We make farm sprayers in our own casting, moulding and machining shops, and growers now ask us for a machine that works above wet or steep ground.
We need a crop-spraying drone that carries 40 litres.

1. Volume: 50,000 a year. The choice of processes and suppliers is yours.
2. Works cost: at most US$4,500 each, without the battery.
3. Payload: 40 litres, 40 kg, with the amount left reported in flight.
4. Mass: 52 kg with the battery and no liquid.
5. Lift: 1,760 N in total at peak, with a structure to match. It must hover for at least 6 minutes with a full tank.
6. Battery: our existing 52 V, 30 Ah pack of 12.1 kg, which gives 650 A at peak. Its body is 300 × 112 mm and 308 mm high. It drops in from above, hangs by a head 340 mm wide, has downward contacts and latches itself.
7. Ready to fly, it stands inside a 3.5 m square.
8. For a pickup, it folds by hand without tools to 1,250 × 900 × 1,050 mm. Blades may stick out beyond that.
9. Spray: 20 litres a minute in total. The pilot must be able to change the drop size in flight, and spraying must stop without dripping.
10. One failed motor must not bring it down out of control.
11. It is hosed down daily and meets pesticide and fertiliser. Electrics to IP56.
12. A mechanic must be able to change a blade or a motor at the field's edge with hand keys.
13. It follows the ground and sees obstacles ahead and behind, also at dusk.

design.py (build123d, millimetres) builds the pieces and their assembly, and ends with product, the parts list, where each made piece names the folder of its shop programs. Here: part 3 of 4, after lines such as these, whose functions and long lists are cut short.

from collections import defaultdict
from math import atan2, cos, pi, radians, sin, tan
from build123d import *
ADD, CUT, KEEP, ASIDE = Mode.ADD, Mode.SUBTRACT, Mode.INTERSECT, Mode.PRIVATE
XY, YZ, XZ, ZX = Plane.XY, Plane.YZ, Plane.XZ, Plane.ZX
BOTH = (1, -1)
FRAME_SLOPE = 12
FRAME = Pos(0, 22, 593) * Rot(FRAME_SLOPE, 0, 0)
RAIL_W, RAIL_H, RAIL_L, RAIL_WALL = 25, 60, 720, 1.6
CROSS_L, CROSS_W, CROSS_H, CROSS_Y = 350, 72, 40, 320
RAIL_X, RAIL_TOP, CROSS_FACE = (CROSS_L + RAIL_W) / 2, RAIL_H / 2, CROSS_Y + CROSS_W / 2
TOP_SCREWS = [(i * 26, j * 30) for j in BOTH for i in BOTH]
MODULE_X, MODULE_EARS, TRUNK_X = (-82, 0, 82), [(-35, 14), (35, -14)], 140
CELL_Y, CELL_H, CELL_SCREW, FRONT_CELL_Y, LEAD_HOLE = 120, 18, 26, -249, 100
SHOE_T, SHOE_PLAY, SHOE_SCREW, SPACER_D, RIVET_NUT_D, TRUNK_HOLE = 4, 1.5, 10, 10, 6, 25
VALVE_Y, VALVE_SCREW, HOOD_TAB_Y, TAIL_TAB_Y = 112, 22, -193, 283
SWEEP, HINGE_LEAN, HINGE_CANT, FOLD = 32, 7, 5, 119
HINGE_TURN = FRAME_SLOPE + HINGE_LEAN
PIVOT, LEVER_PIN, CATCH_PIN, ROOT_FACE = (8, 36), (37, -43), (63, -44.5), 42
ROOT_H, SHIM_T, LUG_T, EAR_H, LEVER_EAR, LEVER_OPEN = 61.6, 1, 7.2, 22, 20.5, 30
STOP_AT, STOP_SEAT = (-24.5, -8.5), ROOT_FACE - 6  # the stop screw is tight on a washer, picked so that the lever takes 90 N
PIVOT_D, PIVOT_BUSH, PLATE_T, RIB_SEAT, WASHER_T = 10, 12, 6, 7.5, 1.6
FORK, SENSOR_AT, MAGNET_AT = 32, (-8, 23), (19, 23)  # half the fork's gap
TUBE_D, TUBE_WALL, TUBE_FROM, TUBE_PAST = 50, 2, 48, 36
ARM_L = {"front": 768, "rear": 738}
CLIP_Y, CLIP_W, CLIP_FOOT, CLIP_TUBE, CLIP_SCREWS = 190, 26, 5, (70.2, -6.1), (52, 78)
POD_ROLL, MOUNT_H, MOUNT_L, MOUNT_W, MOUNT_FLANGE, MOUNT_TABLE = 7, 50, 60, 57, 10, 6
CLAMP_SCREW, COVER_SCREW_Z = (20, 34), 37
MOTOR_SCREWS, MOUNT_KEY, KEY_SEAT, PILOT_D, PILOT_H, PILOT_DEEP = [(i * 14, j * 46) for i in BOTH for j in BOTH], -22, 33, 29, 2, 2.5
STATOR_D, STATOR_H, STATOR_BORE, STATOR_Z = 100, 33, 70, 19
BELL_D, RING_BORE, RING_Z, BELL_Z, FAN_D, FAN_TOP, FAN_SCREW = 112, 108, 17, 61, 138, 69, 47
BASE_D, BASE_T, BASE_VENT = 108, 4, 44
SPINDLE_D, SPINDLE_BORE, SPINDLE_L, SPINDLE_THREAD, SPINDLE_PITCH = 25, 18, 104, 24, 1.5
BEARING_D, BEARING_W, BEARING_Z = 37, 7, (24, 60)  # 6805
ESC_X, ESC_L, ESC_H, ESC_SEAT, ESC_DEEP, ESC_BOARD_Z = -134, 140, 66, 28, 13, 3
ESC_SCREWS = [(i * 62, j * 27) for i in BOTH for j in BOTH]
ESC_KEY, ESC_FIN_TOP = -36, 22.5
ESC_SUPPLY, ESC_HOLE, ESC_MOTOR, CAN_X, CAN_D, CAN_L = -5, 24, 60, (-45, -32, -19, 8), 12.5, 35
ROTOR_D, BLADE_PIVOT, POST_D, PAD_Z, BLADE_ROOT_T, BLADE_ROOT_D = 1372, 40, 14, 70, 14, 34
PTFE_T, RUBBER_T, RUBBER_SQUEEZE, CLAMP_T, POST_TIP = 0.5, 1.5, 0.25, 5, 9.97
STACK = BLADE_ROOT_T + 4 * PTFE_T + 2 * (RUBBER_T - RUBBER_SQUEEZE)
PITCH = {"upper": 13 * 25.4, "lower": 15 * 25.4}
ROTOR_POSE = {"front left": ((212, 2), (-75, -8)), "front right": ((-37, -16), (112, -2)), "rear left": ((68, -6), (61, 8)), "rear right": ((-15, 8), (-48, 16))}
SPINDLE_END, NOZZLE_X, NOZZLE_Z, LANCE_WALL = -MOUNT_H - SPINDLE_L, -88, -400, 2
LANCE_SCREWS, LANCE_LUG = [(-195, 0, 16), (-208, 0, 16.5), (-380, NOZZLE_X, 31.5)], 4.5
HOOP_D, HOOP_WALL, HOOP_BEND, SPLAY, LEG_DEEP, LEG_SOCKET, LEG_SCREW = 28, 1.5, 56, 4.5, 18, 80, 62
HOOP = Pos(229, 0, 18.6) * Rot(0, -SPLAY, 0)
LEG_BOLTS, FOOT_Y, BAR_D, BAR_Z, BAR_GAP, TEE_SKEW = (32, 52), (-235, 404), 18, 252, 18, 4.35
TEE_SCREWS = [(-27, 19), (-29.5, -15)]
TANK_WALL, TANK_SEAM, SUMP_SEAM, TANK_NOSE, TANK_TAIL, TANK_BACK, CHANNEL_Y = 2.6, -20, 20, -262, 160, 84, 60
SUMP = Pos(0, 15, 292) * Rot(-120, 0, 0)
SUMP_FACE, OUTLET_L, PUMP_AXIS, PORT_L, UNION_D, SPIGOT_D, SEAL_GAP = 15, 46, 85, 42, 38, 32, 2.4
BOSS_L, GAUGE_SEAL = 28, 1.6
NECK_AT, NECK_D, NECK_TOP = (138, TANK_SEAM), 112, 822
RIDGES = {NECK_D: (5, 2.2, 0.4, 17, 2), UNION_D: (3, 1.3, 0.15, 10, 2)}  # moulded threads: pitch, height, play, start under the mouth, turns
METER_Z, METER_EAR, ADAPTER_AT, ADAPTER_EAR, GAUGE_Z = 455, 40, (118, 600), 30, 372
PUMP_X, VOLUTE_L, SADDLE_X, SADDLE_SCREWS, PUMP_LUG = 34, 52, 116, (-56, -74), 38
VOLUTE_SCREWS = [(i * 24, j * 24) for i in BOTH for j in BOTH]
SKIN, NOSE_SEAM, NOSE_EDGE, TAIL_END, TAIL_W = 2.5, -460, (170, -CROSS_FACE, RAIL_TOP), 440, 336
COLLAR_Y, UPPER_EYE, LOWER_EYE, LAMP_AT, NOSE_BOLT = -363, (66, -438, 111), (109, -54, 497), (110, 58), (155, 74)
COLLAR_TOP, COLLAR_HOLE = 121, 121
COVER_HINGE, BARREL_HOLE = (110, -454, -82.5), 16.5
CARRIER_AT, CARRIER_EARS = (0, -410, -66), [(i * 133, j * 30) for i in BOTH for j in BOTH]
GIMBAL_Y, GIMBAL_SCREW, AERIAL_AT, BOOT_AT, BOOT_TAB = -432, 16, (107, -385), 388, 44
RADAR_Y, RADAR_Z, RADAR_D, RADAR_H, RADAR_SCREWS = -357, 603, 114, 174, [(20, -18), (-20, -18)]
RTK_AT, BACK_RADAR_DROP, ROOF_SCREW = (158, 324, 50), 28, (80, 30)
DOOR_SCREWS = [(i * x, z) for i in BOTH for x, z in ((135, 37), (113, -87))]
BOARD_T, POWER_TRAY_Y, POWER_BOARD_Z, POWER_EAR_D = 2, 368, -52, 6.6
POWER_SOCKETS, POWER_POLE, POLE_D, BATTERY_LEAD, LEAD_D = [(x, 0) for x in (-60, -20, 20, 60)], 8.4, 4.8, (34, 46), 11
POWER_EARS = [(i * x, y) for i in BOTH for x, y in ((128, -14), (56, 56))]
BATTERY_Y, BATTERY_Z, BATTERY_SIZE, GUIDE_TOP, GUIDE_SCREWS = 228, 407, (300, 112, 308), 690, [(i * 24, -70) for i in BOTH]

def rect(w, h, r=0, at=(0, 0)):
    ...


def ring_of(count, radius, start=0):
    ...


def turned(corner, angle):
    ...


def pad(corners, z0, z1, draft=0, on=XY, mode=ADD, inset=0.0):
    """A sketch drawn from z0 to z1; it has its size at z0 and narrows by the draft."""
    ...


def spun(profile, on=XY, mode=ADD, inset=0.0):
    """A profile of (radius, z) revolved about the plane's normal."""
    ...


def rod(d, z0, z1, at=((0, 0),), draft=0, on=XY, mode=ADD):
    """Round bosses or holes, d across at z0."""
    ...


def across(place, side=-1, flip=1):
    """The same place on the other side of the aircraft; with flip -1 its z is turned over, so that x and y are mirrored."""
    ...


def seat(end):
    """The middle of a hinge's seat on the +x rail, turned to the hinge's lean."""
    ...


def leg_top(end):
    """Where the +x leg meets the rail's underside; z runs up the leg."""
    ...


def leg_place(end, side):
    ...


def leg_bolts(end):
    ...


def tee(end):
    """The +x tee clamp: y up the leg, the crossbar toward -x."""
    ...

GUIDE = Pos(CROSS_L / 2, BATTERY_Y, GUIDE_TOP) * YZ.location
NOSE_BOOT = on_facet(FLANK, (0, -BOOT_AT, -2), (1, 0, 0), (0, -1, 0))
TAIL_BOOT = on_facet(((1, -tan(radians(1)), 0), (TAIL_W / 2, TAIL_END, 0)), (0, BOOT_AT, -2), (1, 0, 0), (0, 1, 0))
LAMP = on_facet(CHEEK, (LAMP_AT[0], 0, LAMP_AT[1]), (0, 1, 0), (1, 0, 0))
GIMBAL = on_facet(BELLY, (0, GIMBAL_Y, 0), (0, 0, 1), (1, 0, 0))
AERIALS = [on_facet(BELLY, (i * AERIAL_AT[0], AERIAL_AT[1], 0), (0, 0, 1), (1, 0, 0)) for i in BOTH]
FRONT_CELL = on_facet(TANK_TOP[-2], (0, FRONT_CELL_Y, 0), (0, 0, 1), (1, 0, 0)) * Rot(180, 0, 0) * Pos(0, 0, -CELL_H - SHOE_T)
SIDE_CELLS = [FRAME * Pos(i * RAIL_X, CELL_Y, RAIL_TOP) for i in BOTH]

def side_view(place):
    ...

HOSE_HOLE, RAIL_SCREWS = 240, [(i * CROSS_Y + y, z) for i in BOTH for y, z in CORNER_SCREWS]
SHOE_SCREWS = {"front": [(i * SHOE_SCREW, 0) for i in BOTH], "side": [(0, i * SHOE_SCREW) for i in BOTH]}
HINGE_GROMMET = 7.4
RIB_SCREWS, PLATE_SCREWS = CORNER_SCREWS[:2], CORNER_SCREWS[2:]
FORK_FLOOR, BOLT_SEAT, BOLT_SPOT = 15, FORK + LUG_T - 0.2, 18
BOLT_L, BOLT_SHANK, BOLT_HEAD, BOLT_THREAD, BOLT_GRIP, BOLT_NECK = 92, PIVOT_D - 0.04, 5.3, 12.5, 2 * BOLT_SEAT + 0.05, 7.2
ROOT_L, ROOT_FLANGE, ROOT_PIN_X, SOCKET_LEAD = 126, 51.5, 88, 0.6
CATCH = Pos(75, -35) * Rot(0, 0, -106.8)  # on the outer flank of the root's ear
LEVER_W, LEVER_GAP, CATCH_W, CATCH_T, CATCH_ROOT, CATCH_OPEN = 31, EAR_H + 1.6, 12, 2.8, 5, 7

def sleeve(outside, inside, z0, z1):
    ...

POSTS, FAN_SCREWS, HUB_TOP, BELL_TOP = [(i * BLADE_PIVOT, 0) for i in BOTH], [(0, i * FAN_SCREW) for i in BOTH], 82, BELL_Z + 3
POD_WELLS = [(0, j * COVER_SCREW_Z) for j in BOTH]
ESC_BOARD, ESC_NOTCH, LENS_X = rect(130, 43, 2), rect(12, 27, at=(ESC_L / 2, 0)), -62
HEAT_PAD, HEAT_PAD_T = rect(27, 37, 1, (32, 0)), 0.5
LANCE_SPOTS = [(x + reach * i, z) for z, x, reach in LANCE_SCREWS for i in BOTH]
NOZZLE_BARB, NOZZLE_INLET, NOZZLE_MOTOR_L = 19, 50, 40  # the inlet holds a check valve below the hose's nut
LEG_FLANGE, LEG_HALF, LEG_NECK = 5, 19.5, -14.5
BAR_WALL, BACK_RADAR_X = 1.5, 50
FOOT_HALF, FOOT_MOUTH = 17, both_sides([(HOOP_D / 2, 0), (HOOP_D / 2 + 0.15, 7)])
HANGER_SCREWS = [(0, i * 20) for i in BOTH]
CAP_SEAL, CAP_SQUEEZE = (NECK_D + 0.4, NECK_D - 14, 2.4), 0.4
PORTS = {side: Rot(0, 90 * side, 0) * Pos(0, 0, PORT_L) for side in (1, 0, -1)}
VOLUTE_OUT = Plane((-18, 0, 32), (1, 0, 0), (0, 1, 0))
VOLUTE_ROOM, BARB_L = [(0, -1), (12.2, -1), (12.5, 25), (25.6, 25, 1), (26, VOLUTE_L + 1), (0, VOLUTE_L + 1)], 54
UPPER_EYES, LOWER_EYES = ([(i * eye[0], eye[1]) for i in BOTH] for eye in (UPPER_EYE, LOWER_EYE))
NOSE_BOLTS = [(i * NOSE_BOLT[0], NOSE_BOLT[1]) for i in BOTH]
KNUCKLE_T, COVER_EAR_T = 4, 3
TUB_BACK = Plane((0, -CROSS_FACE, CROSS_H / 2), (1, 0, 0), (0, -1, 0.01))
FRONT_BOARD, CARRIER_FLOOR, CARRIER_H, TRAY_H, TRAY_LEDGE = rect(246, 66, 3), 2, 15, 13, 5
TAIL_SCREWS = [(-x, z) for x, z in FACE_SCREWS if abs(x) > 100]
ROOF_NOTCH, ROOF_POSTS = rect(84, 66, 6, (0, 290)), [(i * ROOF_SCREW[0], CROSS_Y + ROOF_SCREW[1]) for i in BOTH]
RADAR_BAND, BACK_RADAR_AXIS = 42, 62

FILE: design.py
def make_spot_lamp():
    with BuildPart() as lamp:
        pad(rect(62, 32, 14), 0, 3, 10)
        rod(16, 0, -8)
        for i in BOTH:
            spun([(12, 3.5), (7, 0.6), (4, 0.6), (2.5, 2.8), (0, 2.8), (0, 3.5)], Plane((i * 14, 0, 0)), CUT)
    return lamp.part


def make_position_antenna():
    with BuildPart() as antenna:
        spun([(0, -10), (29, -10), (28, 22, 3), (22.5, 23), (21, 55, 4), (0, 55)], Plane(Rot(-FRAME_SLOPE, 0, 0)))
        pad(rect(80, 80), 0, -30, mode=CUT)
        rod(12, 0, -8)
    return antenna.part


def make_radio_antenna():
    with BuildPart() as antenna:
        spun([(0, -6), (4, -6), (4, 0), (7.5, 0), (7, 14), (5.5, 16), (4.5, 78, 3), (0, 78)])
    return antenna.part


TILT_Z = 40


def make_gimbal_base():
    with BuildPart() as base:
        pad(rect(60, 30, 6, (4, 0)), 0, 10)
        pad(rect(10, 22, at=(28, 0)), 10, TILT_Z)
        rod(32, 21, 35, [(0, TILT_Z)], on=YZ)
        rod(10.1, 20, 32, [(0, TILT_Z)], on=YZ, mode=CUT)
        rod(3, -1, 8, [(i * GIMBAL_SCREW, 0) for i in BOTH], mode=CUT)
    return base.part


def make_gimbal_camera():
    with BuildPart() as camera:
        pad(rect(36, 34, 8), -19, 20.9, on=YZ)
        rod(10, 20, 31.9, on=YZ)
        spun([(0, -17), (11, -17), (11, -24), (8, -24), (7, -22), (0, -22)], XZ)
    return camera.part


def make_load_cell():
    with BuildPart() as cell:
        pad(rect(64, 19, 3), 0, 5)
        pad(rect(40, 19), 5, CELL_H - 3)
        rod(6, -10, 10, [(i * 4, 8) for i in BOTH], on=XZ, mode=CUT)
        pad(rect(30, 14, 4), CELL_H - 3, CELL_H)
        rod(4, CELL_H + 1, CELL_H - 8, SHOE_SCREWS["front"], mode=CUT)
        rod(4.5, -1, 6, [(i * CELL_SCREW, 0) for i in BOTH], mode=CUT)
    return cell.part


def sealed_module(size, ears):
    with BuildPart() as module:
        pad(rect(*size[:2], 5), 0, size[2], 3)
        pad(rect(size[0] - 16, size[1] - 16, 3), size[2], size[2] + 1.5, 20)
        for x, y in ears:
            pad(rect(18, 11, 4, (x - 3.5 * x / abs(x), y)), 0, 3)
        rod(4.5, -1, 4, ears, mode=CUT)
    return module.part


def make_flight_controller():
    return sealed_module((60, 56, 26), MODULE_EARS)


def make_radio_module():
    return sealed_module((60, 48, 16), MODULE_EARS)


def make_spray_adapter():
    return sealed_module((48, 32, 18), [(i * ADAPTER_EAR, 0) for i in BOTH])


METER_PORT, METER_HALF = (14, 17), 64


def make_flow_meter():
    ports = [(i * METER_PORT[0], METER_PORT[1]) for i in BOTH]
    with BuildPart() as meter:
        pad(rect(62, 76, 5), 0, 34)
        pad(rect(92, 12, 4), 0, 3)
        rod(21, -52, 52, ports, on=XZ)
        rod(15, -METER_HALF, METER_HALF, ports, on=XZ)
        rod(7, -METER_HALF - 1, METER_HALF + 1, ports, on=XZ, mode=CUT)
        rod(4.5, -1, 4, [(i * METER_EAR, 0) for i in BOTH], mode=CUT)
    return meter.part


def make_level_gauge():
    with BuildPart() as gauge:
        spun([(0, -45), (6, -45), (6, -13), (8, -11), (8, 0), (13, 0), (12, 7), (0, 7)])
    return gauge.part


WELL_FLANGE = 1


def make_well_nut():
    """Its screw draws the rubber up into a bulge that seals behind the tank's wall"""
    with BuildPart() as nut:
        spun([(0, -16), (3.6, -16), (4.1, -15), (4.1, 0), (5.5, 0), (5.5, WELL_FLANGE), (2.1, WELL_FLANGE), (2.1, -7), (2, -7), (2, -14.5), (0, -14.5)])
    return nut.part


def make_air_valve():
    """Lets air into the tank as it empties, and no liquid out"""
    with BuildPart() as valve:
        spun([(0, -14), (1.5, -14), (6.5, -4), (6.5, -3), (6.1, -3), (6.1, 0), (9, 0), (8.5, 1.5), (4, 1.5), (4, -5), (0, -13)])
    return valve.part


HOSE_CLIP = (12.2, 11, 41.5, 48.5)


def make_hose_end():
    """The end of a pump's hose, as it lies over the barb."""
    with BuildPart() as hose:
        spun([(4.55, 41.2), (5.6, 41.2), (5.6, 48.8), (5.9, 49.5), (5.4, BARB_L), (4.45, BARB_L), (4.9, 49.5), (4.55, 49)])
    return hose.part


def make_rivet_nut():
    with BuildPart() as nut:
        spun([(2, -11), (RIVET_NUT_D / 2, -11), (RIVET_NUT_D / 2, 0), (2.1, 0), (2.1, -4), (2, -4)])
    return nut.part


def make_spray_valve():
    """The liquid passes along +y."""
    with BuildPart() as valve:
        pad(rect(56, 22, 4), 0, 3)
        pad(rect(32, 24, 4), 3, 30)
        rod(24, 30, 62)
        rod(15, 0, 24, [(6, 18)], on=XZ)
        rod(15, 0, -24, [(-6, 18)], on=XZ)
        rod(7, -2, 25, [(6, 18)], on=XZ, mode=CUT)
        rod(7, 2, -25, [(-6, 18)], on=XZ, mode=CUT)
        pad(rect(20, 8), 14, 22, mode=CUT)
        rod(4.5, -1, 4, [(i * VALVE_SCREW, 0) for i in BOTH], mode=CUT)
    return valve.part


ELBOW, ELBOW_PLACE = 15.04, Pos(TUBE_PAST - 4, 0) * Rot(-45, 0, 0)


def make_hose_elbow():
    """Its x starts at the mouths of its two hose nuts."""
    with BuildPart() as elbow:
        with BuildLine() as path:
            FilletPolyline((10, ELBOW), (30, ELBOW), (30, -ELBOW), (10, -ELBOW), radius=13)
        with BuildSketch(Plane((10, ELBOW, 0), z_dir=(1, 0, 0))):
            Circle(5.5)
            Circle(3.5, mode=CUT)
        sweep(path=path.wire())
        for j in BOTH:
            spun([(5, 0), (7.4, 0), (8, 0.6), (8, 12), (3.6, 12), (3.6, 8), (5, 8)], Plane((0, j * ELBOW, 0), z_dir=(1, 0, 0)))
    return elbow.part


def make_gap_pad():
    """Leads the heat that vias bring through the board from the transistors into the finned case"""
    with BuildPart() as filler:
        pad(HEAT_PAD, ESC_BOARD_Z + BOARD_T, ESC_BOARD_Z + BOARD_T + HEAT_PAD_T)
    return filler.part


def grommet(hole, bore, length):
    with BuildPart() as bush:
        spun([(bore / 2, -length), (hole / 2 - 0.1, -length), (hole / 2 + 0.15, 0.6 - length), (hole / 2 + 0.15, 0), (hole / 2 + 2.5, 0), (hole / 2 + 2, 1.5), (bore / 2, 1.5)])
    return bush.part


def make_hinge_grommet():
    """Lines the cable holes of both the hinge bracket and the rail."""
    with BuildPart() as bush:
        add(grommet(26.6, 22.6, 6))
        spun([(11.3, -9.6), (12.2, -9.6), (12.2, -5), (11.3, -5)])
    return bush.part


def make_fold_sensor():
    with BuildPart() as sensor:
        spun([(0, 2.6), (4, 2.6), (4, 40, 1), (0, 40)])
    return sensor.part


POWER_PLUG, SIGNAL_PLUG, SUPPLY_PLUG, MOTOR_PLUG = (22, 40, 10), (18, 18, 4), (16, 20, 6), (25, 10, 3)
LANCE_PLUG, LANCE_PLUG_H = (11, 11, 3), 8  # it passes the lance adapter's bore
TAIL_SOCKETS = [(i * x, y) for i in BOTH for x, y in ((88, 14), (88, -10), (112, -2))] + [(0, 50)]
NOSE_SOCKETS = [(-112, 14), (-88, 18), (-66, 18), (-40, 18), (50, 18), (72, 18), (110, 16), (-108, -18), (-70, -12), (-36, -8), (72, -14), (110, -18), (-14, -12), (14, -12), (42, -12)]
SPRAY_SOCKET = (-16, 13)


def socket(size, high=13):
    with BuildPart() as shroud:
        pad(rect(*size), 0, high)
        pad(rect(*size), 2, high + 1, mode=CUT, inset=1.5)
        pad(rect(3, 3, at=(size[0] / 2 - 1.5, 0)), 2, high)
    return shroud.part


def plug(size, high=13):
    with BuildPart() as body:
        pad(rect(*size), high, 2 * high, 5)
        pad(rect(*size), 2, high, inset=1.5)
        pad(rect(3.2, 3.2, at=(size[0] / 2 - 1.5, 0)), 2, high, mode=CUT)
    return body.part


def make_tube_pin():
    """A round-head grooved pin to ISO 8746."""
    with BuildPart() as stud:
        spun([(0, -6), (1.6, -6), (2, -5.2), (2, 0), (3.5, 0), (3.3, 1), (2, 2.2), (0, 2.6)])
    return stud.part


def make_radar_seal():
    """A length of edging in the hood's collar; the radar squeezes it by a quarter"""
    with BuildPart() as edging:
        spun([(0, COLLAR_TOP - SKIN), (COLLAR_HOLE / 2, COLLAR_TOP - SKIN), (COLLAR_HOLE / 2, COLLAR_TOP), (63, COLLAR_TOP), (62, COLLAR_TOP + 1.5), (0, COLLAR_TOP + 1.5)], Plane((0, COLLAR_Y, 0)))
        rod(RADAR_D - 2.4, 0, RADAR_H, on=Plane(FRAME.inverse() * Pos(0, RADAR_Y, RADAR_Z)), mode=CUT)
    return edging.part


LEG_CLIPS, LEG_LEAD = (-125, -280), 19


def make_leg_clip():
    with BuildPart() as clip:
        rod(HOOP_D + 3, -5, 5)
        pad(rect(10, 12, 4, (0, LEG_LEAD - 1)), -5, 5)
        rod(HOOP_D - 0.05, -6, 6, mode=CUT)
        rod(4.2, -6, 6, [(0, LEG_LEAD)], mode=CUT)
    return clip.part


def pin(d, length):
    with BuildPart() as dowel:
        c = 0.1 * min(d, length)
        spun([(0, 0), (d / 2 - c, 0), (d / 2, c), (d / 2, length - c), (d / 2 - c, length), (0, length)])
    return dowel.part


def o_ring(bore, cord):
    with BuildPart() as ring:
        Torus((bore + cord) / 2, cord / 2)
    return ring.part


SCREW_HEADS = {"ISO4762": {3: (5.5, 3, 2.5), 4: (7, 4, 3), 5: (8.5, 5, 4), 6: (10, 6, 5)}, "ISO7380": {3: (5.7, 1.65, 2), 4: (7.6, 2.2, 2.5), 5: (9.5, 2.75, 3)},
               "TAPPING": {2.9: (5.5, 2.4, 2), 3.5: (6.6, 2.9, 2.5), 4.2: (8, 3.4, 3)}}
NUTS = {3: (5.5, 4), 4: (7, 5), 8: (13, 9.2)}


def screw(standard, d, length):
    head, high, key = SCREW_HEADS[standard][d]
    crown = [(head / 2, 0.9 * high), (0.45 * head, high)] if standard == "ISO4762" else [(head / 2, 0.2 * high), (0.42 * head, 0.65 * high), (0.25 * head, high)]
    with BuildPart() as bolt:
        spun([(0, -length), (0.38 * d, -length), (d / 2, 0.12 * d - length), (d / 2, 0), (head / 2, 0), *crown, (0, high)])
        pad(ring_of(6, key / 2 / cos(pi / 6)), 0.45 * high, high + 1, mode=CUT)
    return bolt.part


def sunk_screw(d, length):
    with BuildPart() as bolt:
        spun([(0, -length), (0.4 * d, -length), (d / 2, 0.1 * d - length), (d / 2, -0.62 * d), (1.12 * d, 0), (0, 0)])
        pad(ring_of(6, 0.31 * d / cos(pi / 6)), -0.4 * d, 1, mode=CUT)
    return bolt.part


def panel_nut(d):
    return sleeve(d + 4, d, 0, 3)


def lock_nut(d):
    flats, high = NUTS[d]
    with BuildPart() as nut:
        pad(ring_of(6, flats / 2 / cos(pi / 6)), 0, 0.7 * high)
        rod(0.93 * flats, 0.7 * high, high, draft=15)
        rod(d, -1, high + 1, mode=CUT)
    return nut.part


# Where each copy goes, in the order of assembly. Screws in tapped metal and the motors' ring nuts take thread locker

placed, bodies = defaultdict(list), defaultdict(list)
order, joins, joints, stops, limbs, followers, drives, cables = [], [], [], [], [], [], [], []
UP, DOWN, OUT, BACK, SIDE, OVER = (0, 0, 1), (0, 0, -1), (1, 0, 0), (-1, 0, 0), (0, 1, 0), Rot(180, 0, 0)


def copy_of(name, place, body="frame"):
    placed[name].append(place)
    bodies[body].append(f"{name}-{len(placed[name])}")
    return bodies[body][-1]


def heading(place, way):
    return (place * Pos(*way)).position - place.position


def put(copies, place, way=UP, travel=60, steps=order):
    steps.append({"put": copies, "from": heading(place, way), "travel": travel})
    return copies


def fit(name, place, body="frame", way=UP, travel=60, steps=order, **held):
    """One copy, coming from way in its own axes; held names its joins, as press=other."""
    copy, = put([copy_of(name, place, body)], place, way, travel, steps)
    joins.extend([copy, other, kind] for kind, other in held.items())
    return copy


def fit_all(name, place, spots, z, body="frame", travel=30, steps=order):
    """Copies side by side at height z of a face."""
    return put([copy_of(name, place * Pos(*spot[:2], z), body) for spot in spots], place, UP, travel, steps)


def group(name, steps, place, way=UP, travel=120, into=order):
    into.append({"group": name, "steps": steps})
    put(["@" + name], place, way, travel, into)


def hinge(name, on, place, moves=None, **words):
    joints.append({"name": name, "type": "hinge", "on": on, "moves": moves or name, "at": place.position, "axis": place.z_axis.direction, **words})


def facing(origin, z_dir, x_dir=(0, 0, 1)):
    return Plane(origin, x_dir, z_dir).location


def bolted(name, nut, place, half, body="frame"):
    """A screw and its lock nut, half either side of the place along z."""
    fit(name, place * Pos(0, 0, half), body)
    fit(nut, place * OVER * Pos(0, 0, half), body, travel=15)


def through_panel(name, d, place, steps=order):
    """A unit whose threaded barrel passes a housing's wall, and its nut behind."""
    fit(name, place, steps=steps)
    fit(f"Panel nut M{d}", place * OVER * Pos(0, 0, SKIN), travel=22, steps=steps)


def rivet_nuts(place, spots, side):
    joins.extend([nut, f"Side rail-{BOTH.index(side) + 1}", "crimp"] for nut in fit_all("Rivet nut", place, spots, 0))

def build_frame():
    for turn in (0, 180):
        fit("Cross tube", FRAME * Rot(0, 0, turn) * Pos(0, -CROSS_Y))
    for side in BOTH:
        middle, steps = FRAME * Pos(side * RAIL_X, 0), []
        rail = fit("Side rail", middle, steps=steps)
        fit_all("Rail spacer", middle * YZ.location, RAIL_SCREWS, RAIL_WALL - RAIL_W / 2, steps=steps)
        for i in BOTH:
            fit("Hose grommet", middle * facing((-side * RAIL_W / 2, i * CROSS_Y, 0), (-side, 0, 0)), steps=steps, press=rail)
        group(f"{SIDES[side]} rail", steps, FRAME, (side, 0, 0))
        fit("Hose grommet", across(FRAME * Pos(RAIL_X + RAIL_W / 2, HOSE_HOLE) * YZ.location, side), press=rail)
    for end in ARM_L:
        for side in BOTH:
            at = across(seat(end) * Rot(0, HINGE_CANT, 0), side, -1)
            corner = across(seat(end) * Rot(HINGE_TURN, 0, 0) * YZ.location, side)
            bracket = fit("Hinge bracket " + SIDES[side], at, way=OUT)
            # Each screw is drawn to 11 kN; the arm pries with 7 kN at most
            for spots, high in ((RIB_SCREWS, RIB_SEAT), (PLATE_SCREWS, PLATE_T)):
                washers = fit_all("Frame washer", corner, spots, high)
                order[-1] = {"put": washers, "path": [heading(corner, (0, 0, 18 - high)), heading(at, (90, 0, 0))]}
                fit_all("Frame screw", corner, spots, high + WASHER_T, travel=110)
            fit("Hinge grommet", at * YZ.location * Pos(0, 0, HINGE_GROMMET), travel=80, press=bracket)
            fit("Fold sensor", at * YZ.location * Pos(SENSOR_AT[0], side * SENSOR_AT[1]), travel=70, glue=bracket)
            for z in (FORK - SHIM_T, -FORK):
                fit("Hinge shim", at * Pos(0, 0, z), way=OUT, glue=bracket)
            clip = across(seat(end) * Pos(0, CLIP_Y) * XZ.location, side, -1)
            rivet_nuts(clip * YZ.location, [(y, 0) for y in CLIP_SCREWS], side)
            (x, y), jaw = CLIP_TUBE, f"{end} {SIDES[side]} clip"
            limbs.append({"name": jaw, "of": fit("Arm clip", clip, way=OUT), "box": [(x - 32, y - 32, -CLIP_W), (x + 32, y - 10, CLIP_W)],
                          "at": (clip * Pos(x - 26, y - 10)).position, "axis": heading(clip, DOWN), "range": [0, 8]})
            followers.append({"joint": jaw, "between": [jaw, f"{end.capitalize()} arm tube {SIDES[side]}-1"], "toward": -1})
            fit_all("Module screw", clip * YZ.location, [(y, 0) for y in CLIP_SCREWS], CLIP_FOOT)


def build_landing_gear():
    for number, (end, side) in enumerate((("front", -1), ("front", 1), ("rear", 1), ("rear", -1)), 1):
        LEGS[end, side] = f"Leg bracket {number}"
    for side in BOTH:
        hoop, steps = Pos(side * HOOP.position.X, 0, HOOP.position.Z) * Rot(0, -side * SPLAY, 0), []
        tube = fit("Landing hoop", hoop, steps=steps)
        for z in LEG_CLIPS[::-1] if side < 0 else ():
            fit("Leg clip", leg_place("rear", side) * Pos(0, 0, z), travel=-z, steps=steps, clamp=tube)
        for end in ARM_L:
            fit(LEGS[end, side], leg_place(end, side), travel=80, steps=steps)
        group(f"{SIDES[side]} hoop", steps, FRAME, DOWN)
        for end in ARM_L:
            screws = fit_all("Leg screw", FRAME * Pos(side * RAIL_X, 0) * Rot(0, 180, 0), [(0, y) for y in leg_bolts(end)], RAIL_TOP + LEG_FLANGE)
            order[-1] = {"put": screws, "path": [heading(FRAME, (0, 0, -18)), heading(FRAME, (side * 6, 0, -70))]}
            bolted("Cross screw", "Lock nut M4", across(leg_top(end) * Pos(0, 0, -LEG_SCREW) * YZ.location, side), LEG_HALF - (LEG_SCREW + LEG_NECK - 3.5) * tan(radians(1)))
        for y in FOOT_Y:
            fit("Foot", hoop * Pos(0, y), way=DOWN, travel=30)
            bolted("Long screw", "Lock nut M4", across(HOOP * Pos(0, y) * YZ.location, side), FOOT_HALF + 0.05)
    hanger = Pos(BACK_RADAR_X, *side_view(tee("rear")))
    for end in ARM_L:
        steps = []
        bar = fit(end.capitalize() + " crossbar", Pos(0, *side_view(tee(end))) * YZ.location, way=OUT, steps=steps if end == "rear" else order)
        if end == "rear":
            fit("Radar hanger", hanger, way=OUT, travel=200, steps=steps)
            group("rear crossbar", steps, Pos(), SIDE)
        for k, side in enumerate(BOTH, 1):
            place = across(tee(end), side, -1)
            for name, way in (("Tee clamp b", DOWN), ("Tee clamp a", UP)):
                joins.append([fit(name, place, way=way, clamp=bar), f"Landing hoop-{k}", "clamp"])
            fit_all("Tapping screw", place, TEE_SCREWS, 4)
    radar = hanger * facing((22, 0, -BACK_RADAR_DROP - BACK_RADAR_AXIS), BACK, (0, -1, 0))
    put([copy_of("Tail radar base", radar), copy_of("Tail radome", radar)], hanger, DOWN)
    fit_all("Unit screw", hanger, HANGER_SCREWS, 4 - BACK_RADAR_DROP)
    bolted("Hanger screw", "Lock nut M4", hanger * ZX.location, 12)


def connect(board, place, kind, spots, steps=order, body="frame"):
    for spot in spots:
        pair = put([copy_of(f"{kind} {half}", place * Pos(*spot, BOARD_T), body) for half in ("socket", "plug")], place, UP, 30, steps)
        joins.append([pair[0], board, "solder"])


def line_trunk_holes(wall, cross_tube):
    joins.extend([bush, cross_tube, "press"] for bush in fit_all("Trunk grommet", wall, [(i * TRUNK_X, 0) for i in BOTH], CROSS_FACE + SKIN + 0.3))


def fit_boots(place):
    for side in BOTH:
        boot = FRAME * across(place, side)
        fit("Cable boot", boot, way=OUT, travel=90)
        bolted("Boot screw", "Lock nut M3", boot * Pos(BOOT_TAB, 0, (2 - SKIN) / 2), (2 + SKIN) / 2)


NOSE_BOARD = FRAME * Pos(CARRIER_AT) * Pos(0, 0, 6)
NOSE_WALL = FRAME * TUB_BACK.location * Pos(0, -CROSS_H / 2, SKIN)
SPRAY_PLACE = NOSE_WALL * Pos(MODULE_X[2], 0, TRAY_LEDGE)
POWER_BOARD = FRAME * facing((0, POWER_TRAY_Y + TRAY_LEDGE, POWER_BOARD_Z), SIDE, BACK)


def build_nose():
    fit("Radar bridge", Pos())
    fit_all("Top screw", FRAME * Pos(0, -CROSS_Y), TOP_SCREWS, CROSS_H / 2 + 4, travel=110)
    for side, place in zip((0, *BOTH), (FRONT_CELL, *SIDE_CELLS)):
        cell = place * Rot(0, 0, 90 * side)
        fit("Load cell", cell)
        fit_all("Unit screw", cell, [(i * CELL_SCREW, 0) for i in BOTH], 5)
        fit("Side tank shoe" if side else "Front tank shoe", place * Pos(0, 0, CELL_H))
        fit_all("Shoe screw", cell, SHOE_SCREWS["front"], CELL_H + SHOE_T - 0.2)
    fit("Nose tub", FRAME, way=(0, -1, 0))
    line_trunk_holes(FRAME * XZ.location, "Cross tube-1")
    gimbal = FRAME * GIMBAL
    camera = gimbal * Pos(0, 0, TILT_Z) * Rot(-10, 0, 0)
    unit = put([copy_of("Gimbal base", gimbal), copy_of("Gimbal camera", camera, "camera")], gimbal)
    fit_all("Cover screw", gimbal * OVER, [(i * GIMBAL_SCREW, 0) for i in BOTH], SKIN)
    hinge("camera tilt", "frame", camera * YZ.location, "camera", range=[-30, 90])
    drives.append({"joint": "camera tilt", "by": unit, "rated": 0.05, "peak": 0.12, "speed": 90})
    for place in AERIALS:
        through_panel("Radio antenna", 8, FRAME * place)
    fit_boots(NOSE_BOOT)
    fit("Board carrier", FRAME * Pos(CARRIER_AT), way=(0, -0.2, 1), travel=40)
    fit_all("Carrier screw", FRAME * Pos(CARRIER_AT), CARRIER_EARS, SKIN)
    connect(fit("Distribution board", NOSE_BOARD, travel=40, glue="Board carrier-1"), NOSE_BOARD, "Signal", NOSE_SOCKETS)
    for name, x in zip(("Radio module", "Flight controller"), MODULE_X):
        fit(name, NOSE_WALL * Pos(x, 0), travel=120)
        fit_all("Module screw", NOSE_WALL * Pos(x, 0), MODULE_EARS, 3)
    steps, wall = [], NOSE_WALL * Pos(MODULE_X[2], 0)
    carrier = fit("Spray carrier", wall, steps=steps)
    connect(fit("Spray board", SPRAY_PLACE, steps=steps, glue=carrier), SPRAY_PLACE, "Signal", [SPRAY_SOCKET], steps)
    group("spray module", steps, wall)
    order[-1] = {"put": order[-1]["put"], "path": [heading(wall, (0, 0, 6)), heading(FRAME, (0, 0, 20)), heading(wall, (0, 0, 120))]}
    fit_all("Module screw", wall, MODULE_EARS, 3)
    steps = []
    hood = fit("Nose hood", FRAME, steps=steps)
    # The knurled inserts are set in with heat
    joins.extend([insert, hood, "press"] for insert in fit_all("Cover insert", FRAME * XZ.location, NOSE_BOLTS, -NOSE_SEAM, steps=steps))
    for eye in UPPER_EYES:
        through_panel("Stereo camera", 16, FRAME * Pos(*eye, UPPER_EYE[2]), steps)
    group("hood", steps, FRAME)
    fit_all("Unit screw", FRAME, [(i * RAIL_X, HOOD_TAB_Y) for i in BOTH], RAIL_TOP + SKIN)
    radar = Pos(0, RADAR_Y, RADAR_Z)
    put([copy_of("Nose radar base", radar), copy_of("Nose radome", radar)], radar)
    fit("Radar seal", FRAME, way=(0, sin(radians(FRAME_SLOPE)), cos(radians(FRAME_SLOPE))), travel=180, glue=hood)
    fit_all("Leg screw", radar * Rot(0, 180, 0), RADAR_SCREWS, 4)
    order[-1] = {"put": order[-1]["put"], "path": [(0, 0, -45), (0, -160, -25)]}
    steps = []
    fit("Nose cover", FRAME, steps=steps)
    for side, eye in zip(BOTH, LOWER_EYES):
        through_panel("Stereo camera", 16, FRAME * XZ.location * Pos(*eye, LOWER_EYE[2]), steps)
        through_panel("Spot lamp", 16, FRAME * across(LAMP, side), steps)
    group("nose cover", steps, FRAME, (0, -1, 0), 60)
    for side in BOTH:
        bolted("Fan screw", "Lock nut M3", FRAME * across(Pos(COVER_HINGE) * YZ.location, side) * Pos(0, 0, (COVER_EAR_T - KNUCKLE_T) / 2), (COVER_EAR_T + KNUCKLE_T) / 2 + 0.04)
    fit_all("Cover screw", FRAME * XZ.location, NOSE_BOLTS, 3 - NOSE_SEAM)


def build_tail():
    fit("Battery socket", Pos())
    fit("Socket gasket", Pos(), glue="Battery socket-1")
    fit_all("Top screw", FRAME * Pos(0, CROSS_Y), TOP_SCREWS[2:], CROSS_H / 2 + 4)
    aft = FRAME * facing((0, 0, 0), SIDE, BACK)
    fit("Tail housing", FRAME, way=SIDE)
    line_trunk_holes(aft, "Cross tube-2")
    fit_all("Unit screw", aft, [(-x, z) for x, z in TAIL_SCREWS], CROSS_FACE + SKIN)
    fit_boots(TAIL_BOOT)
    steps, tray = [], POWER_BOARD * Pos(0, 0, -TRAY_LEDGE)
    carrier = fit("Power carrier", tray, steps=steps)
    board = fit("Power board", POWER_BOARD, steps=steps, glue=carrier)
    connect(board, POWER_BOARD, "Power", POWER_SOCKETS, steps)
    connect(board, POWER_BOARD, "Signal", TAIL_SOCKETS, steps)
    group("power module", steps, tray)
    fit_all("Tray screw", tray, POWER_EARS, TRAY_H)
    fit("Tail door", FRAME, way=SIDE)
    fit_all("Small screw", aft, DOOR_SCREWS, TAIL_END + 3)
    steps = []
    fit("Tail roof", FRAME, steps=steps)
    for side in BOTH:
        through_panel("Position antenna", 12, FRAME * Pos(side * RTK_AT[0], *RTK_AT[1:]), steps)
    group("roof", steps, FRAME)
    fit_all("Long screw", FRAME, ROOF_POSTS, RTK_AT[2], travel=50)
    fit_all("Unit screw", FRAME, [(i * RAIL_X, TAIL_TAB_Y) for i in BOTH], RAIL_TOP + SKIN)
    for side in BOTH:
        guide = Pos(0, BATTERY_Y) * Rot(0, 0, 90 - 90 * side) * Pos(0, -BATTERY_Y) * GUIDE
        rivet_nuts(guide * Rot(0, 180, 0), GUIDE_SCREWS, side)
        fit("Battery guide", guide, way=DOWN)
        fit_all("Unit screw", guide * Rot(0, 180, 0), GUIDE_SCREWS, 3, travel=150)


def build_motor(arm, level, motor, pose, ccw):
    """One outrunner, built and run on the bench, and then its blades."""
    name, rotor, bench, steps, hub = f"{arm} {level} rotor", motor * Rot(0, 0, pose[0]), [], [], []
    base = fit("Motor base", motor, arm, steps=bench)
    fit("Motor spindle", motor, arm, DOWN, 110, bench, press=base)
    stator = fit("Stator", motor, arm, UP, 100, bench, glue=base)
    ring = fit("Rotor ring", rotor, name, steps=steps)
    magnets = fit("Magnet ring", rotor, name, DOWN, 50, steps, glue=ring)
    bell = fit("Rotor bell", rotor, name, steps=hub, glue=ring)
    for spot in POSTS:
        fit("Blade post", rotor * Pos(*spot), name, DOWN, 80, hub, press=bell)
    group(f"{arm} {level} bell", hub, motor, travel=50, into=steps)
    for z, way in zip(BEARING_Z, (DOWN, UP)):
        if way == UP:
            fit("Bearing spacer", motor, arm, steps=steps)
        outer, _ = put([copy_of("Bearing outer ring", rotor * Pos(0, 0, z), name), copy_of("Bearing inner ring", motor * Pos(0, 0, z), arm)], motor, way, 40, steps)
        joins.append([outer, bell, "press"])
    group(name, steps, motor, travel=100, into=bench)
    fit("Ring nut", motor * Pos(0, 0, BEARING_Z[1] + BEARING_W), arm, steps=bench)
    group(f"{arm} {level} motor", bench, motor, travel=30)
    for j in BOTH:
        screws = fit_all("Motor screw", motor * OVER, [spot for spot in MOTOR_SCREWS if spot[1] * j > 0], MOUNT_TABLE, arm)
        order[-1] = {"put": screws, "path": [heading(motor, (0, 0, -20)), heading(motor, (0, -j * 50, 0))]}
    fit("Fan disc", rotor, name)
    fit_all("Fan screw", rotor, FAN_SCREWS, FAN_TOP, name)
    z, blades, washers = PAD_Z - RUBBER_SQUEEZE, [], []
    for piece, thick in (("Rubber washer", RUBBER_T), *[("PTFE washer", PTFE_T)] * 2, (None, BLADE_ROOT_T), *[("PTFE washer", PTFE_T)] * 2, ("Rubber washer", RUBBER_T)):
        if piece:
            washers.append(fit_all(piece, rotor, POSTS, z, name, 40))
        else:
            roots = [rotor * Rot(0, 0, turn) * Pos(BLADE_PIVOT, 0, z + thick / 2) * Rot(0, 0, i * pose[1]) for turn, i in zip((0, 180), BOTH)]
            kind = f"{level.capitalize()} blade {'ccw' if ccw else 'cw'}"
            blades = put([copy_of(kind, root if level == "upper" else root * OVER, f"{arm} {level} blade {k}") for k, root in enumerate(roots, 1)], motor)
        z += thick
    for k, root in enumerate(roots):
        hinge(f"{arm} {level} blade {k + 1}", name, root, range=[i * BLADE_FOLD - BOTH[k] * pose[1] for i in (-1, 1)], holds_by=[washers[2][k], blades[k]])
    clamp = rotor * Pos(0, 0, PAD_Z + STACK)
    fit("Blade clamp", clamp, name)
    fit_all("Blade washer", clamp, POSTS, CLAMP_T, name)
    fit_all("Blade screw", clamp, POSTS, CLAMP_T + 1.2, name)
    hinge(name, arm, motor)
    drives.append({"joint": name, "by": [stator, magnets], "rated": 12, "peak": 15, "speed": 13500})  # 0.2 N m/A at 60 and 77 A; 2250 rpm under load
    SPIN[name] = 1 if ccw == (level == "upper") else -1


def build_lance(arm, pod):
    top, nozzle, disc = pod * Pos(0, 0, SPINDLE_END), pod * Pos(NOZZLE_X, 0, NOZZLE_Z), arm + " atomizer"
    fit("Lance adapter", top, arm, DOWN)
    fit("Thumb nut", top, arm, DOWN, 80)
    fit("Lance shell b", pod, arm, (0, -1, 0))
    steps = []
    unit = put([copy_of("Atomizer motor", nozzle, arm), copy_of("Atomizer shaft", nozzle, disc)], nozzle, steps=steps)
    connect(unit[0], nozzle * Pos(0, 0, NOZZLE_MOTOR_L - BOARD_T), "Lance", [(0, 0)], steps, arm)
    group(disc, steps, pod, SIDE, 60)
    fit("Lance shell a", pod, arm, SIDE)
    fit_all("Shell screw", pod * facing((0, 0, 0), SIDE, BACK), [(-x, z) for x, z in LANCE_SPOTS], LANCE_LUG, arm)
    fit("Upper disc", nozzle, disc, DOWN)
    fit("Lower disc", nozzle, disc, DOWN)
    fit("Disc cover", nozzle * Pos(0, 0, -17), disc, DOWN)
    fit("Disc washer", nozzle * Pos(0, 0, -24) * OVER, disc)
    fit("Fan screw", nozzle * Pos(0, 0, -24.5) * OVER, disc)
    hinge(disc, arm, nozzle)
    drives.append({"joint": disc, "by": unit, "rated": 0.1, "peak": 0.25, "speed": 84000})
    SPIN[disc] = -2


def arm_place(end, side):
    return across(seat(end) * Rot(0, HINGE_CANT, 0) * Rot(0, 0, -SWEEP), side, -1)


def pod_place(end, side):
    tip = arm_place(end, 1) * Pos(ARM_L[end], 0)
    along = tip.x_axis.direction
    level = Plane(tip.position, along, Vector(UP) - along * along.Z).location
    return across(level * Rot(POD_ROLL if end == "front" else -POD_ROLL, 0, 0), side)


def stowed(arm):
    """What comes before an arm folds: its lock opens, and its blades lie along it."""
    way, values = 1 if arm.startswith("front") else -1, {arm + " catch": CATCH_OPEN, arm + " lock": LEVER_OPEN}
    for level, (pose, swung) in zip(PITCH, ROTOR_POSE[arm]):
        hub = 90 + (1 if arm.endswith("left") == (level == "upper") else -1) * (42 if way > 0 and level == "lower" else 10)
        values |= {f"{arm} {level} rotor": (hub - pose) % 360, f"{arm} {level} blade 1": way * 90 - swung, f"{arm} {level} blade 2": swung - way * 90}
    return values


def spread(arm):
    """Ready to fly: the lock is shut and the blades stand straight out."""
    return {arm + " lock": 0} | {f"{arm} {level} blade {k}": -i * swung for level, (_, swung) in zip(PITCH, ROTOR_POSE[arm]) for k, i in enumerate(BOTH, 1)}


ESC_FACE = Pos(ESC_X, -ESC_SEAT) * XZ.location
MOTOR_SOCKET = Pos(ESC_MOTOR - 6, 0, ESC_BOARD_Z + BOARD_T + MOTOR_PLUG[1] / 2) * YZ.location


def build_arm(end, side):
    arm, at, pod, steps = f"{end} {SIDES[side]}", arm_place(end, side), pod_place(end, side), []
    buffer = at * Pos(STOP_SEAT, STOP_AT[0], side * STOP_AT[1]) * YZ.location
    fit("Stop washer", buffer)
    stop = fit("Stop screw", buffer * Pos(0, 0, 1))
    root = fit("Arm root", at, arm, steps=steps)
    tube = fit(f"{end.capitalize()} arm tube {SIDES[side]}", at, arm, OUT, 100, steps, glue=root)
    for turn in (0, 180):
        fit("Tube pin", at * Pos(ROOT_PIN_X, 0) * Rot(turn, 0, 0) * Pos(0, 0, 28.5), arm, UP, 20, steps, press=root)
    catch = fit("Lock pin", at * Pos(*CATCH_PIN, -16), arm, UP, 50, steps, press=root)
    fit("Sensor magnet", at * Pos(ROOT_FACE + 0.3, MAGNET_AT[0], side * MAGNET_AT[1]) * YZ.location, arm, DOWN, 60, steps, glue=root)
    bracket, pivot = f"Hinge bracket {SIDES[side]}-{1 if end == 'front' else 2}", at * Pos(*PIVOT) * (Pos() if heading(at, UP).Z > 0 else OVER)
    for turn in (Pos(), OVER):
        fit("Pivot bush", pivot * turn * Pos(0, 0, FORK), travel=12, press=bracket)
    group(arm, steps, at, turned((1, 0), SWEEP) + (0,), 80)
    fit("Pivot bolt", pivot * Pos(0, 0, BOLT_SEAT), travel=100)
    fit("Pivot washer", pivot * OVER * Pos(0, 0, BOLT_GRIP - BOLT_SEAT), travel=15)
    fit("Lock nut M8", pivot * OVER * Pos(0, 0, BOLT_GRIP - BOLT_SEAT + WASHER_T), travel=15)
    washers = [fit("Lever washer", at * Pos(*LEVER_PIN) * turn * Pos(0, 0, LEVER_EAR / 2 - 0.1), way=(0, -i, 0), travel=12, glue=bracket) for turn, i in zip((Pos(), OVER), BOTH)]
    lever = fit("Lock lever", at * Pos(*LEVER_PIN), arm + " lever", (0, -1, 0), 25)
    order[-1] = {"put": [lever], "path": [heading(at, (4.2, -10, 0)), heading(at, (60, -66, 0))]}
    fit("Lock pin", at * Pos(*LEVER_PIN, -16), way=UP if heading(at, UP).Z > 0 else DOWN, press=bracket)
    safety = fit("Lock catch", at * CATCH, arm, (1, 0.05, 0), 45)
    keeper = fit("Cover screw", at * CATCH * ZX.offset(CATCH_T).location, arm)
    order[-1] = {"put": [keeper], "path": [heading(at * CATCH, (0, 10, 0)), heading(at, (0, 7.5, 8)), heading(at, (0, 1.5, 4)), heading(at, (0, 0, 40))]}
    limbs.append({"name": arm + " catch", "of": safety, "box": [(CATCH_ROOT, -5, -CATCH_W), (40, 5, CATCH_W)], "at": (at * CATCH * Pos(CATCH_ROOT, 1.6)).position, "axis": heading(at, UP), "range": [0, CATCH_OPEN]})
    hinge(arm + " lock", "frame", at * Pos(*LEVER_PIN) * OVER, arm + " lever", range=[0, LEVER_OPEN], after={arm + " catch": CATCH_OPEN}, holds_by=[washers[0], lever])
    stops.extend([{"joint": arm + " lock", "at": 0, "between": [lever, catch]}, {"joint": arm + " fold", "at": 0, "between": [root, stop]}])
    before = stowed(arm) | stowed(f"rear {SIDES[side]}")
    if end == "rear":
        before |= stowed(f"front {SIDES[side]}") | {f"front {SIDES[side]} fold": FOLD}
    hinge(arm + " fold", "frame", at * Pos(*PIVOT), arm, range=[0, FOLD], after=before, holds_by=[lever, catch])

    fit("Controller bracket", pod * Pos(ESC_X, 0), arm, OUT, 260, glue=tube)
    for turn in (0, 180):
        mount = fit("Motor mount", pod * Rot(turn, 0, 0), arm, clamp=tube)
    if end == "rear":
        fit("Hose sleeve", pod * OVER * Pos(0, 0, MOUNT_H - 25), arm, press=mount)
    for turn in (0, 180):
        half = pod * Rot(turn, 0, 0)
        fit_all("Mount screw", half, [(i * CLAMP_SCREW[0], CLAMP_SCREW[1]) for i in BOTH], MOUNT_FLANGE, arm, 70)
        fit_all("Unit screw", half, [(MOUNT_KEY, 0)], KEY_SEAT, arm, 40)
        fit_all("Unit screw", half, [(ESC_X + ESC_KEY, 0)], ESC_H / 2, arm)
        face, steps = half * ESC_FACE, []
        case = fit("Controller case", face, arm, steps=steps)
        fit("Gap pad", face, arm, DOWN, 20, steps, glue=case)
        inward, fitted = face * Pos(0, 0, ESC_BOARD_Z + BOARD_T) * OVER, []
        board = fit("Controller board", inward, arm, steps=fitted, glue=case)
        connect(board, inward, "Supply", [(ESC_SUPPLY, 0)], fitted, arm)
        connect(board, face * MOTOR_SOCKET, "Motor", [(0, 0)], fitted, arm)
        group(board + " with its sockets", fitted, inward, travel=30, into=steps)
        group(case + " with its board", steps, face, travel=30)
        fit(end.capitalize() + " lamp lens", face * Pos(LENS_X, 0, ESC_DEEP), arm)
        fit_all("Controller screw", face, ESC_SCREWS, ESC_DEEP + 2, arm)
    upper_ccw = (side < 0) == (end == "front")
    for level, turn, pose in zip(PITCH, (0, 180), ROTOR_POSE[arm]):
        motor = pod * Rot(turn, 0, 0) * Pos(0, 0, MOUNT_H)
        build_motor(arm, level, motor, pose, upper_ccw == (level == "upper"))
        if level == "upper" or end == "front":
            fit("Spindle cap", motor * Pos(0, 0, SPINDLE_L), arm)
    if end == "rear":
        # The elbow's two ribbed nuts wedge in the tube's mouth
        fit("Hose elbow", pod * ELBOW_PLACE, arm, OUT, press=tube)
        build_lance(arm, pod)
    for name, i in (("Pod cover a", 1), ("Pod cover b", -1)):
        fit(name, pod, arm, (0, i, 0), 100)
        fit_all("Cover screw", pod * facing((0, 0, 0), (0, i, 0), OUT), POD_WELLS, MOUNT_W / 2 + 2, arm, 50)


CROSS = SUMP * Pos(0, 0, PUMP_AXIS)
METER = facing((0, CHANNEL_Y + WELL_FLANGE, METER_Z), SIDE, BACK)


def pump_place(side):
    return CROSS * facing((side * PUMP_X, 0, 0), (side, 0, 0), (0, 0, side))


def valve_place(side):
    return FRAME * facing((side * RAIL_X, VALVE_Y, -RAIL_TOP), DOWN, (0, side, 0))


def screw_on(name, piece, mouth, steps):
    """A cap or nut that a hand screws down on the seal that was laid in before it. A union's nut slides back along its spigot."""
    seal, cap = steps[-1]["put"][0], fit(piece, mouth, name, travel=22, steps=steps)
    pitch, *_, turns = RIDGES[NECK_D if piece == "Filler cap" else UNION_D]
    steps[-1] |= {"lead": pitch, "at": mouth.position}
    hinge(name, "frame", mouth, type="screw", pitch=pitch, range=[0, 180 if piece == "Union nut" else 360 * (turns + 1)], comes_out=True, holds_by=[seal, cap])


def build_spray():
    steps = []
    tank = fit("Tank", Pos(), steps=steps)
    adapter = facing((ADAPTER_AT[0], TANK_BACK + WELL_FLANGE, ADAPTER_AT[1]), SIDE, BACK)
    mounts = [("Flow meter", METER, [(i * METER_EAR, 0) for i in BOTH]), ("Spray adapter", adapter, [(i * ADAPTER_EAR, 0) for i in BOTH]),
              *(("Pump saddle", SUMP * Pos(i * SADDLE_X, 0, SUMP_FACE), [(0, y) for y in SADDLE_SCREWS]) for i in BOTH)]
    for name, place, spots in mounts:
        joins.extend([insert, tank, "press"] for insert in fit_all("Well nut", place, spots, 0 if name == "Pump saddle" else -WELL_FLANGE, steps=steps))
    port = facing((0, CHANNEL_Y, GAUGE_Z), SIDE)
    fit("Gauge seal", port * Pos(0, 0, GAUGE_SEAL / 2), steps=steps)
    fit("Level gauge", port * Pos(0, 0, GAUGE_SEAL), steps=steps)
    # Its nut goes in through the filler neck
    nut = copy_of("Gauge nut", port * OVER * Pos(0, 0, TANK_WALL))
    steps.append({"put": [nut], "path": [(0, NECK_AT[1] - CHANNEL_Y, 0), (NECK_AT[0], 0, 330), (0, 0, 160)]})
    fit("Outlet stub", SUMP, steps=steps, weld=tank)
    fit("Union seal", SUMP * Pos(0, 0, OUTLET_L + SEAL_GAP / 2), steps=steps)
    screw_on("outlet nut", "Union nut", SUMP * Pos(0, 0, OUTLET_L), steps)
    fit("Outlet cross", CROSS, steps=steps)
    fit("Strainer", CROSS, travel=80, steps=steps)
    fit("Strainer seal", CROSS * Pos(0, 0, PORT_L + SEAL_GAP / 2), steps=steps)
    screw_on("strainer cap", "Strainer cap", CROSS * PORTS[0], steps)
    for side in BOTH:
        pump, name, inner = pump_place(side), SIDES[side] + " pump", []
        fit("Union seal", pump * Pos(0, 0, PORT_L - PUMP_X + SEAL_GAP / 2), steps=steps)
        screw_on(name + " nut", "Union nut", CROSS * PORTS[side], steps)
        motor = pump * Pos(0, 0, VOLUTE_L)
        unit = put([copy_of("Pump motor", motor), copy_of("Pump rotor", motor, name)], motor, steps=inner)
        fit("Pump seal", motor * Pos(0, 0, -5.5), way=DOWN, steps=inner)
        fit("Impeller", pump, name, DOWN, steps=inner)
        fit("Disc washer", pump * Pos(0, 0, 32) * OVER, name, steps=inner)
        fit("Cover screw", pump * Pos(0, 0, 31.5) * OVER, name, steps=inner)
        volute = fit("Pump volute", pump, way=DOWN, steps=inner)
        clip = fit("Hose clip", pump * VOLUTE_OUT.location, steps=inner)
        fit("Hose end", pump * VOLUTE_OUT.location, steps=inner, press=volute, clamp=clip)
        fit_all("Shell screw", motor, VOLUTE_SCREWS, 4, steps=inner)
        group(name, inner, pump, travel=40, into=steps)
        hinge(name, "frame", pump)
        drives.append({"joint": name, "by": unit, "rated": 0.15, "peak": 0.3, "speed": 54000})
        SPIN[name] = -2
    for name, place, spots in mounts:
        fit(name, place, way=(0, -1, 0) if name == "Pump saddle" else UP, steps=steps)
        fit_all("Module screw", place, spots, 3, steps=steps)
    fit_all("Saddle screw", CROSS, [(i * SADDLE_X, -PUMP_LUG) for i in BOTH], 3, steps=steps)
    neck = Pos(*NECK_AT, NECK_TOP)
    fit("Cap seal", neck * Pos(0, 0, -CAP_SQUEEZE), steps=steps)
    screw_on("filler cap", "Filler cap", neck, steps)
    fit("Air valve", neck * Pos(0, 0, 17), "filler cap", steps=steps, snap="Filler cap-1")
    group("tank", steps, Pos(), travel=600)
    joins.extend([tank, shoe, "rests"] for shoe in ("Front tank shoe-1", "Side tank shoe-1", "Side tank shoe-2"))
    for side in BOTH:
        fit("Spray valve", valve_place(side))
        fit_all("Unit screw", valve_place(side), [(i * VALVE_SCREW, 0) for i in BOTH], 3)
    battery = fit("Battery", Pos(0, BATTERY_Y, BATTERY_Z), travel=400)
    joins.extend([battery, f"Battery guide-{k}", "snap"] for k in (1, 2))


SIDES, LEGS, SPIN, BLADE_FOLD = {1: "left", -1: "right"}, {}, {}, 103


# Cables and hoses. Each has 75 mm of slack inside its arm's tube for the fold; they are drawn taut
# An arm's harness is made and tested whole, its branch overmoulded; its small plugs pass every grommet one by one, so it is drawn in from the body

def via(body, place, *points):
    """Points in a place's axes; a point of six numbers gives its direction too."""
    return [(body, (place * Pos(*p[:3])).position, heading(place, p[3:]) if len(p) > 3 else None) for p in points]


def cable(d, *legs, finish="black rubber"):
    stations, through = [s for leg in legs for s in leg], []
    for k, (body, point, way) in enumerate(stations):
        chords = [(b[1] - a[1]).normalized() for a, b in zip(stations[max(k - 1, 0):k + 1], stations[max(k, 1):k + 2])]
        through.append([body, point, (way or sum(chords, Vector())).normalized()])
    cables.append({"d": d, "finish": finish, "through": through})


def backward(leg):
    return [(body, point, way and -way) for body, point, way in reversed(leg)]


def in_frame(side, end, *points):
    """Points given for the rear corner on the +x side, at any corner."""
    signs = (side, -1 if end == "front" else 1, 1) * 2
    return via("frame", FRAME, *([v * s for v, s in zip(p, signs)] for p in points))


def from_plug(board, spot, way=UP, shift=0):
    return via("frame", board, (spot[0], spot[1] + shift, BOARD_T + 26, *way))


def along_rail(side, dx, z):
    """From inside the tail, through boot, rail and boot, into the nose."""
    turn = [(160, BOOT_AT + dx, z - 2, 1, 0, 0), (RAIL_X + dx, 358, z, 0, -1, 0), (RAIL_X + dx, 250, z, 0, -1, 0)]
    return in_frame(side, "rear", *turn) + backward(in_frame(side, "front", *turn))


def into_arm(side, end, y, z, stop):
    """From a housing, through the cross tube and the hinge, to stop short of the pod."""
    arm, at, flip = f"{end} {SIDES[side]}", arm_place(end, side), side * (1 if end == "front" else -1)
    return (in_frame(side, end, (TRUNK_X - y, CROSS_FACE + 4, z, 0, -1, 0), (178, CROSS_Y - y, z, 1, 0, 0), (204, CROSS_Y - y, z, 1, 0.1, 0))
            + via(arm, at, (75, y, flip * z, *OUT), (ARM_L[end] - stop, y, flip * z, *OUT)))


def wire_arm(end, side):
    arm, pod, k, at = f"{end} {SIDES[side]}", pod_place(end, side), BOTH.index(side), arm_place(end, side)
    for z, finish in ((POWER_POLE / 2, "red rubber"), (-POWER_POLE / 2, "black rubber")):
        start = from_plug(POWER_BOARD, (-side * (60 if end == "rear" else 20), 0), (-side, 0, 0.7), 2 * z)
        if end == "front":
            start += in_frame(side, "rear", (100, 420, z - 30)) + along_rail(side, -2, z)
        else:
            start += in_frame(side, "rear", (125, 412, z - 25))
        cable(8, start, into_arm(side, end, 3, z, 230), finish=finish)
    sockets = [(POWER_BOARD, TAIL_SOCKETS[5 - 3 * k - n]) if end == "rear" else (NOSE_BOARD, NOSE_SOCKETS[(5 - n, 1 + n)[k]]) for n in (0, 1)]
    bow = in_frame(side, end, (125, 412, -20) if end == "rear" else (118, 388, -8))
    cable(4, from_plug(*sockets[0]), bow, into_arm(side, end, -3.5, 7.5, 230))
    sensor = across(seat(end) * Rot(0, HINGE_CANT, 0), side, -1)
    cable(2.5, from_plug(*sockets[1]), bow, into_arm(side, end, -3.5, -8, 0)[:3], via("frame", sensor, (22, SENSOR_AT[0], side * (SENSOR_AT[1] - 4), 0, 0, side)))
    for turn in (0, 180):
        half = pod * Rot(turn, 0, 0)
        for trunk, z, d, finish in (((3, POWER_POLE / 2), 5, 6, "red rubber"), ((3, -POWER_POLE / 2), -5, 6, "black rubber"), ((-3.5, 7.5), 0, 3, "black rubber")):
            cable(d, into_arm(side, end, *trunk, 230)[-1:], via(arm, half, (ESC_X + ESC_SUPPLY - 7.5, -16, z, *OUT)), finish=finish)
        cable(8, via(arm, half * ESC_FACE * MOTOR_SOCKET, (0, 0, BOARD_T + 26, *UP)), via(arm, half, (-36, -22, 18), (-BASE_VENT, 0, MOUNT_H - 2, *UP), (-BASE_VENT, 0, MOUNT_H + STATOR_Z - 4, *UP)))
    if end == "front":
        return
    lance = lambda x, z: via(arm, pod, (x, 0, -26, *DOWN), (x, 0, -214, *DOWN), (x - 40, 0, -280), (NOZZLE_X + (NOZZLE_BARB if x > 0 else 0), 0, z, *DOWN))
    cable(4, into_arm(side, end, -3.5, 7.5, 230)[-1:], via(arm, pod, (-30, 0, 0, *OUT)), lance(-5, NOZZLE_Z + NOZZLE_MOTOR_L + 2 * LANCE_PLUG_H))
    cable(10, via("frame", valve_place(side), (-6, 24, 18, *SIDE)), in_frame(side, end, (238, 150, -40), (224, HOSE_HOLE - 45, -14), (199, HOSE_HOLE, 0, -0.8, 1, 0), (185, 290, 0, 0, 1, 0), (204, CROSS_Y + 3, 0, 1, 0.5, 0)),
          via(arm, at, (75, -8, 0, *OUT)), via(arm, pod, (-260, 0, -15, *OUT), (-110, 0, -15, *OUT)), via(arm, pod * ELBOW_PLACE, (-60, ELBOW + 2, 0, *OUT), (0, ELBOW, 0, *OUT)), finish=HOSE)
    cable(10, via(arm, pod * ELBOW_PLACE, (0, -ELBOW, 0, *BACK)), lance(2.1, NOZZLE_Z + NOZZLE_INLET), finish=HOSE)
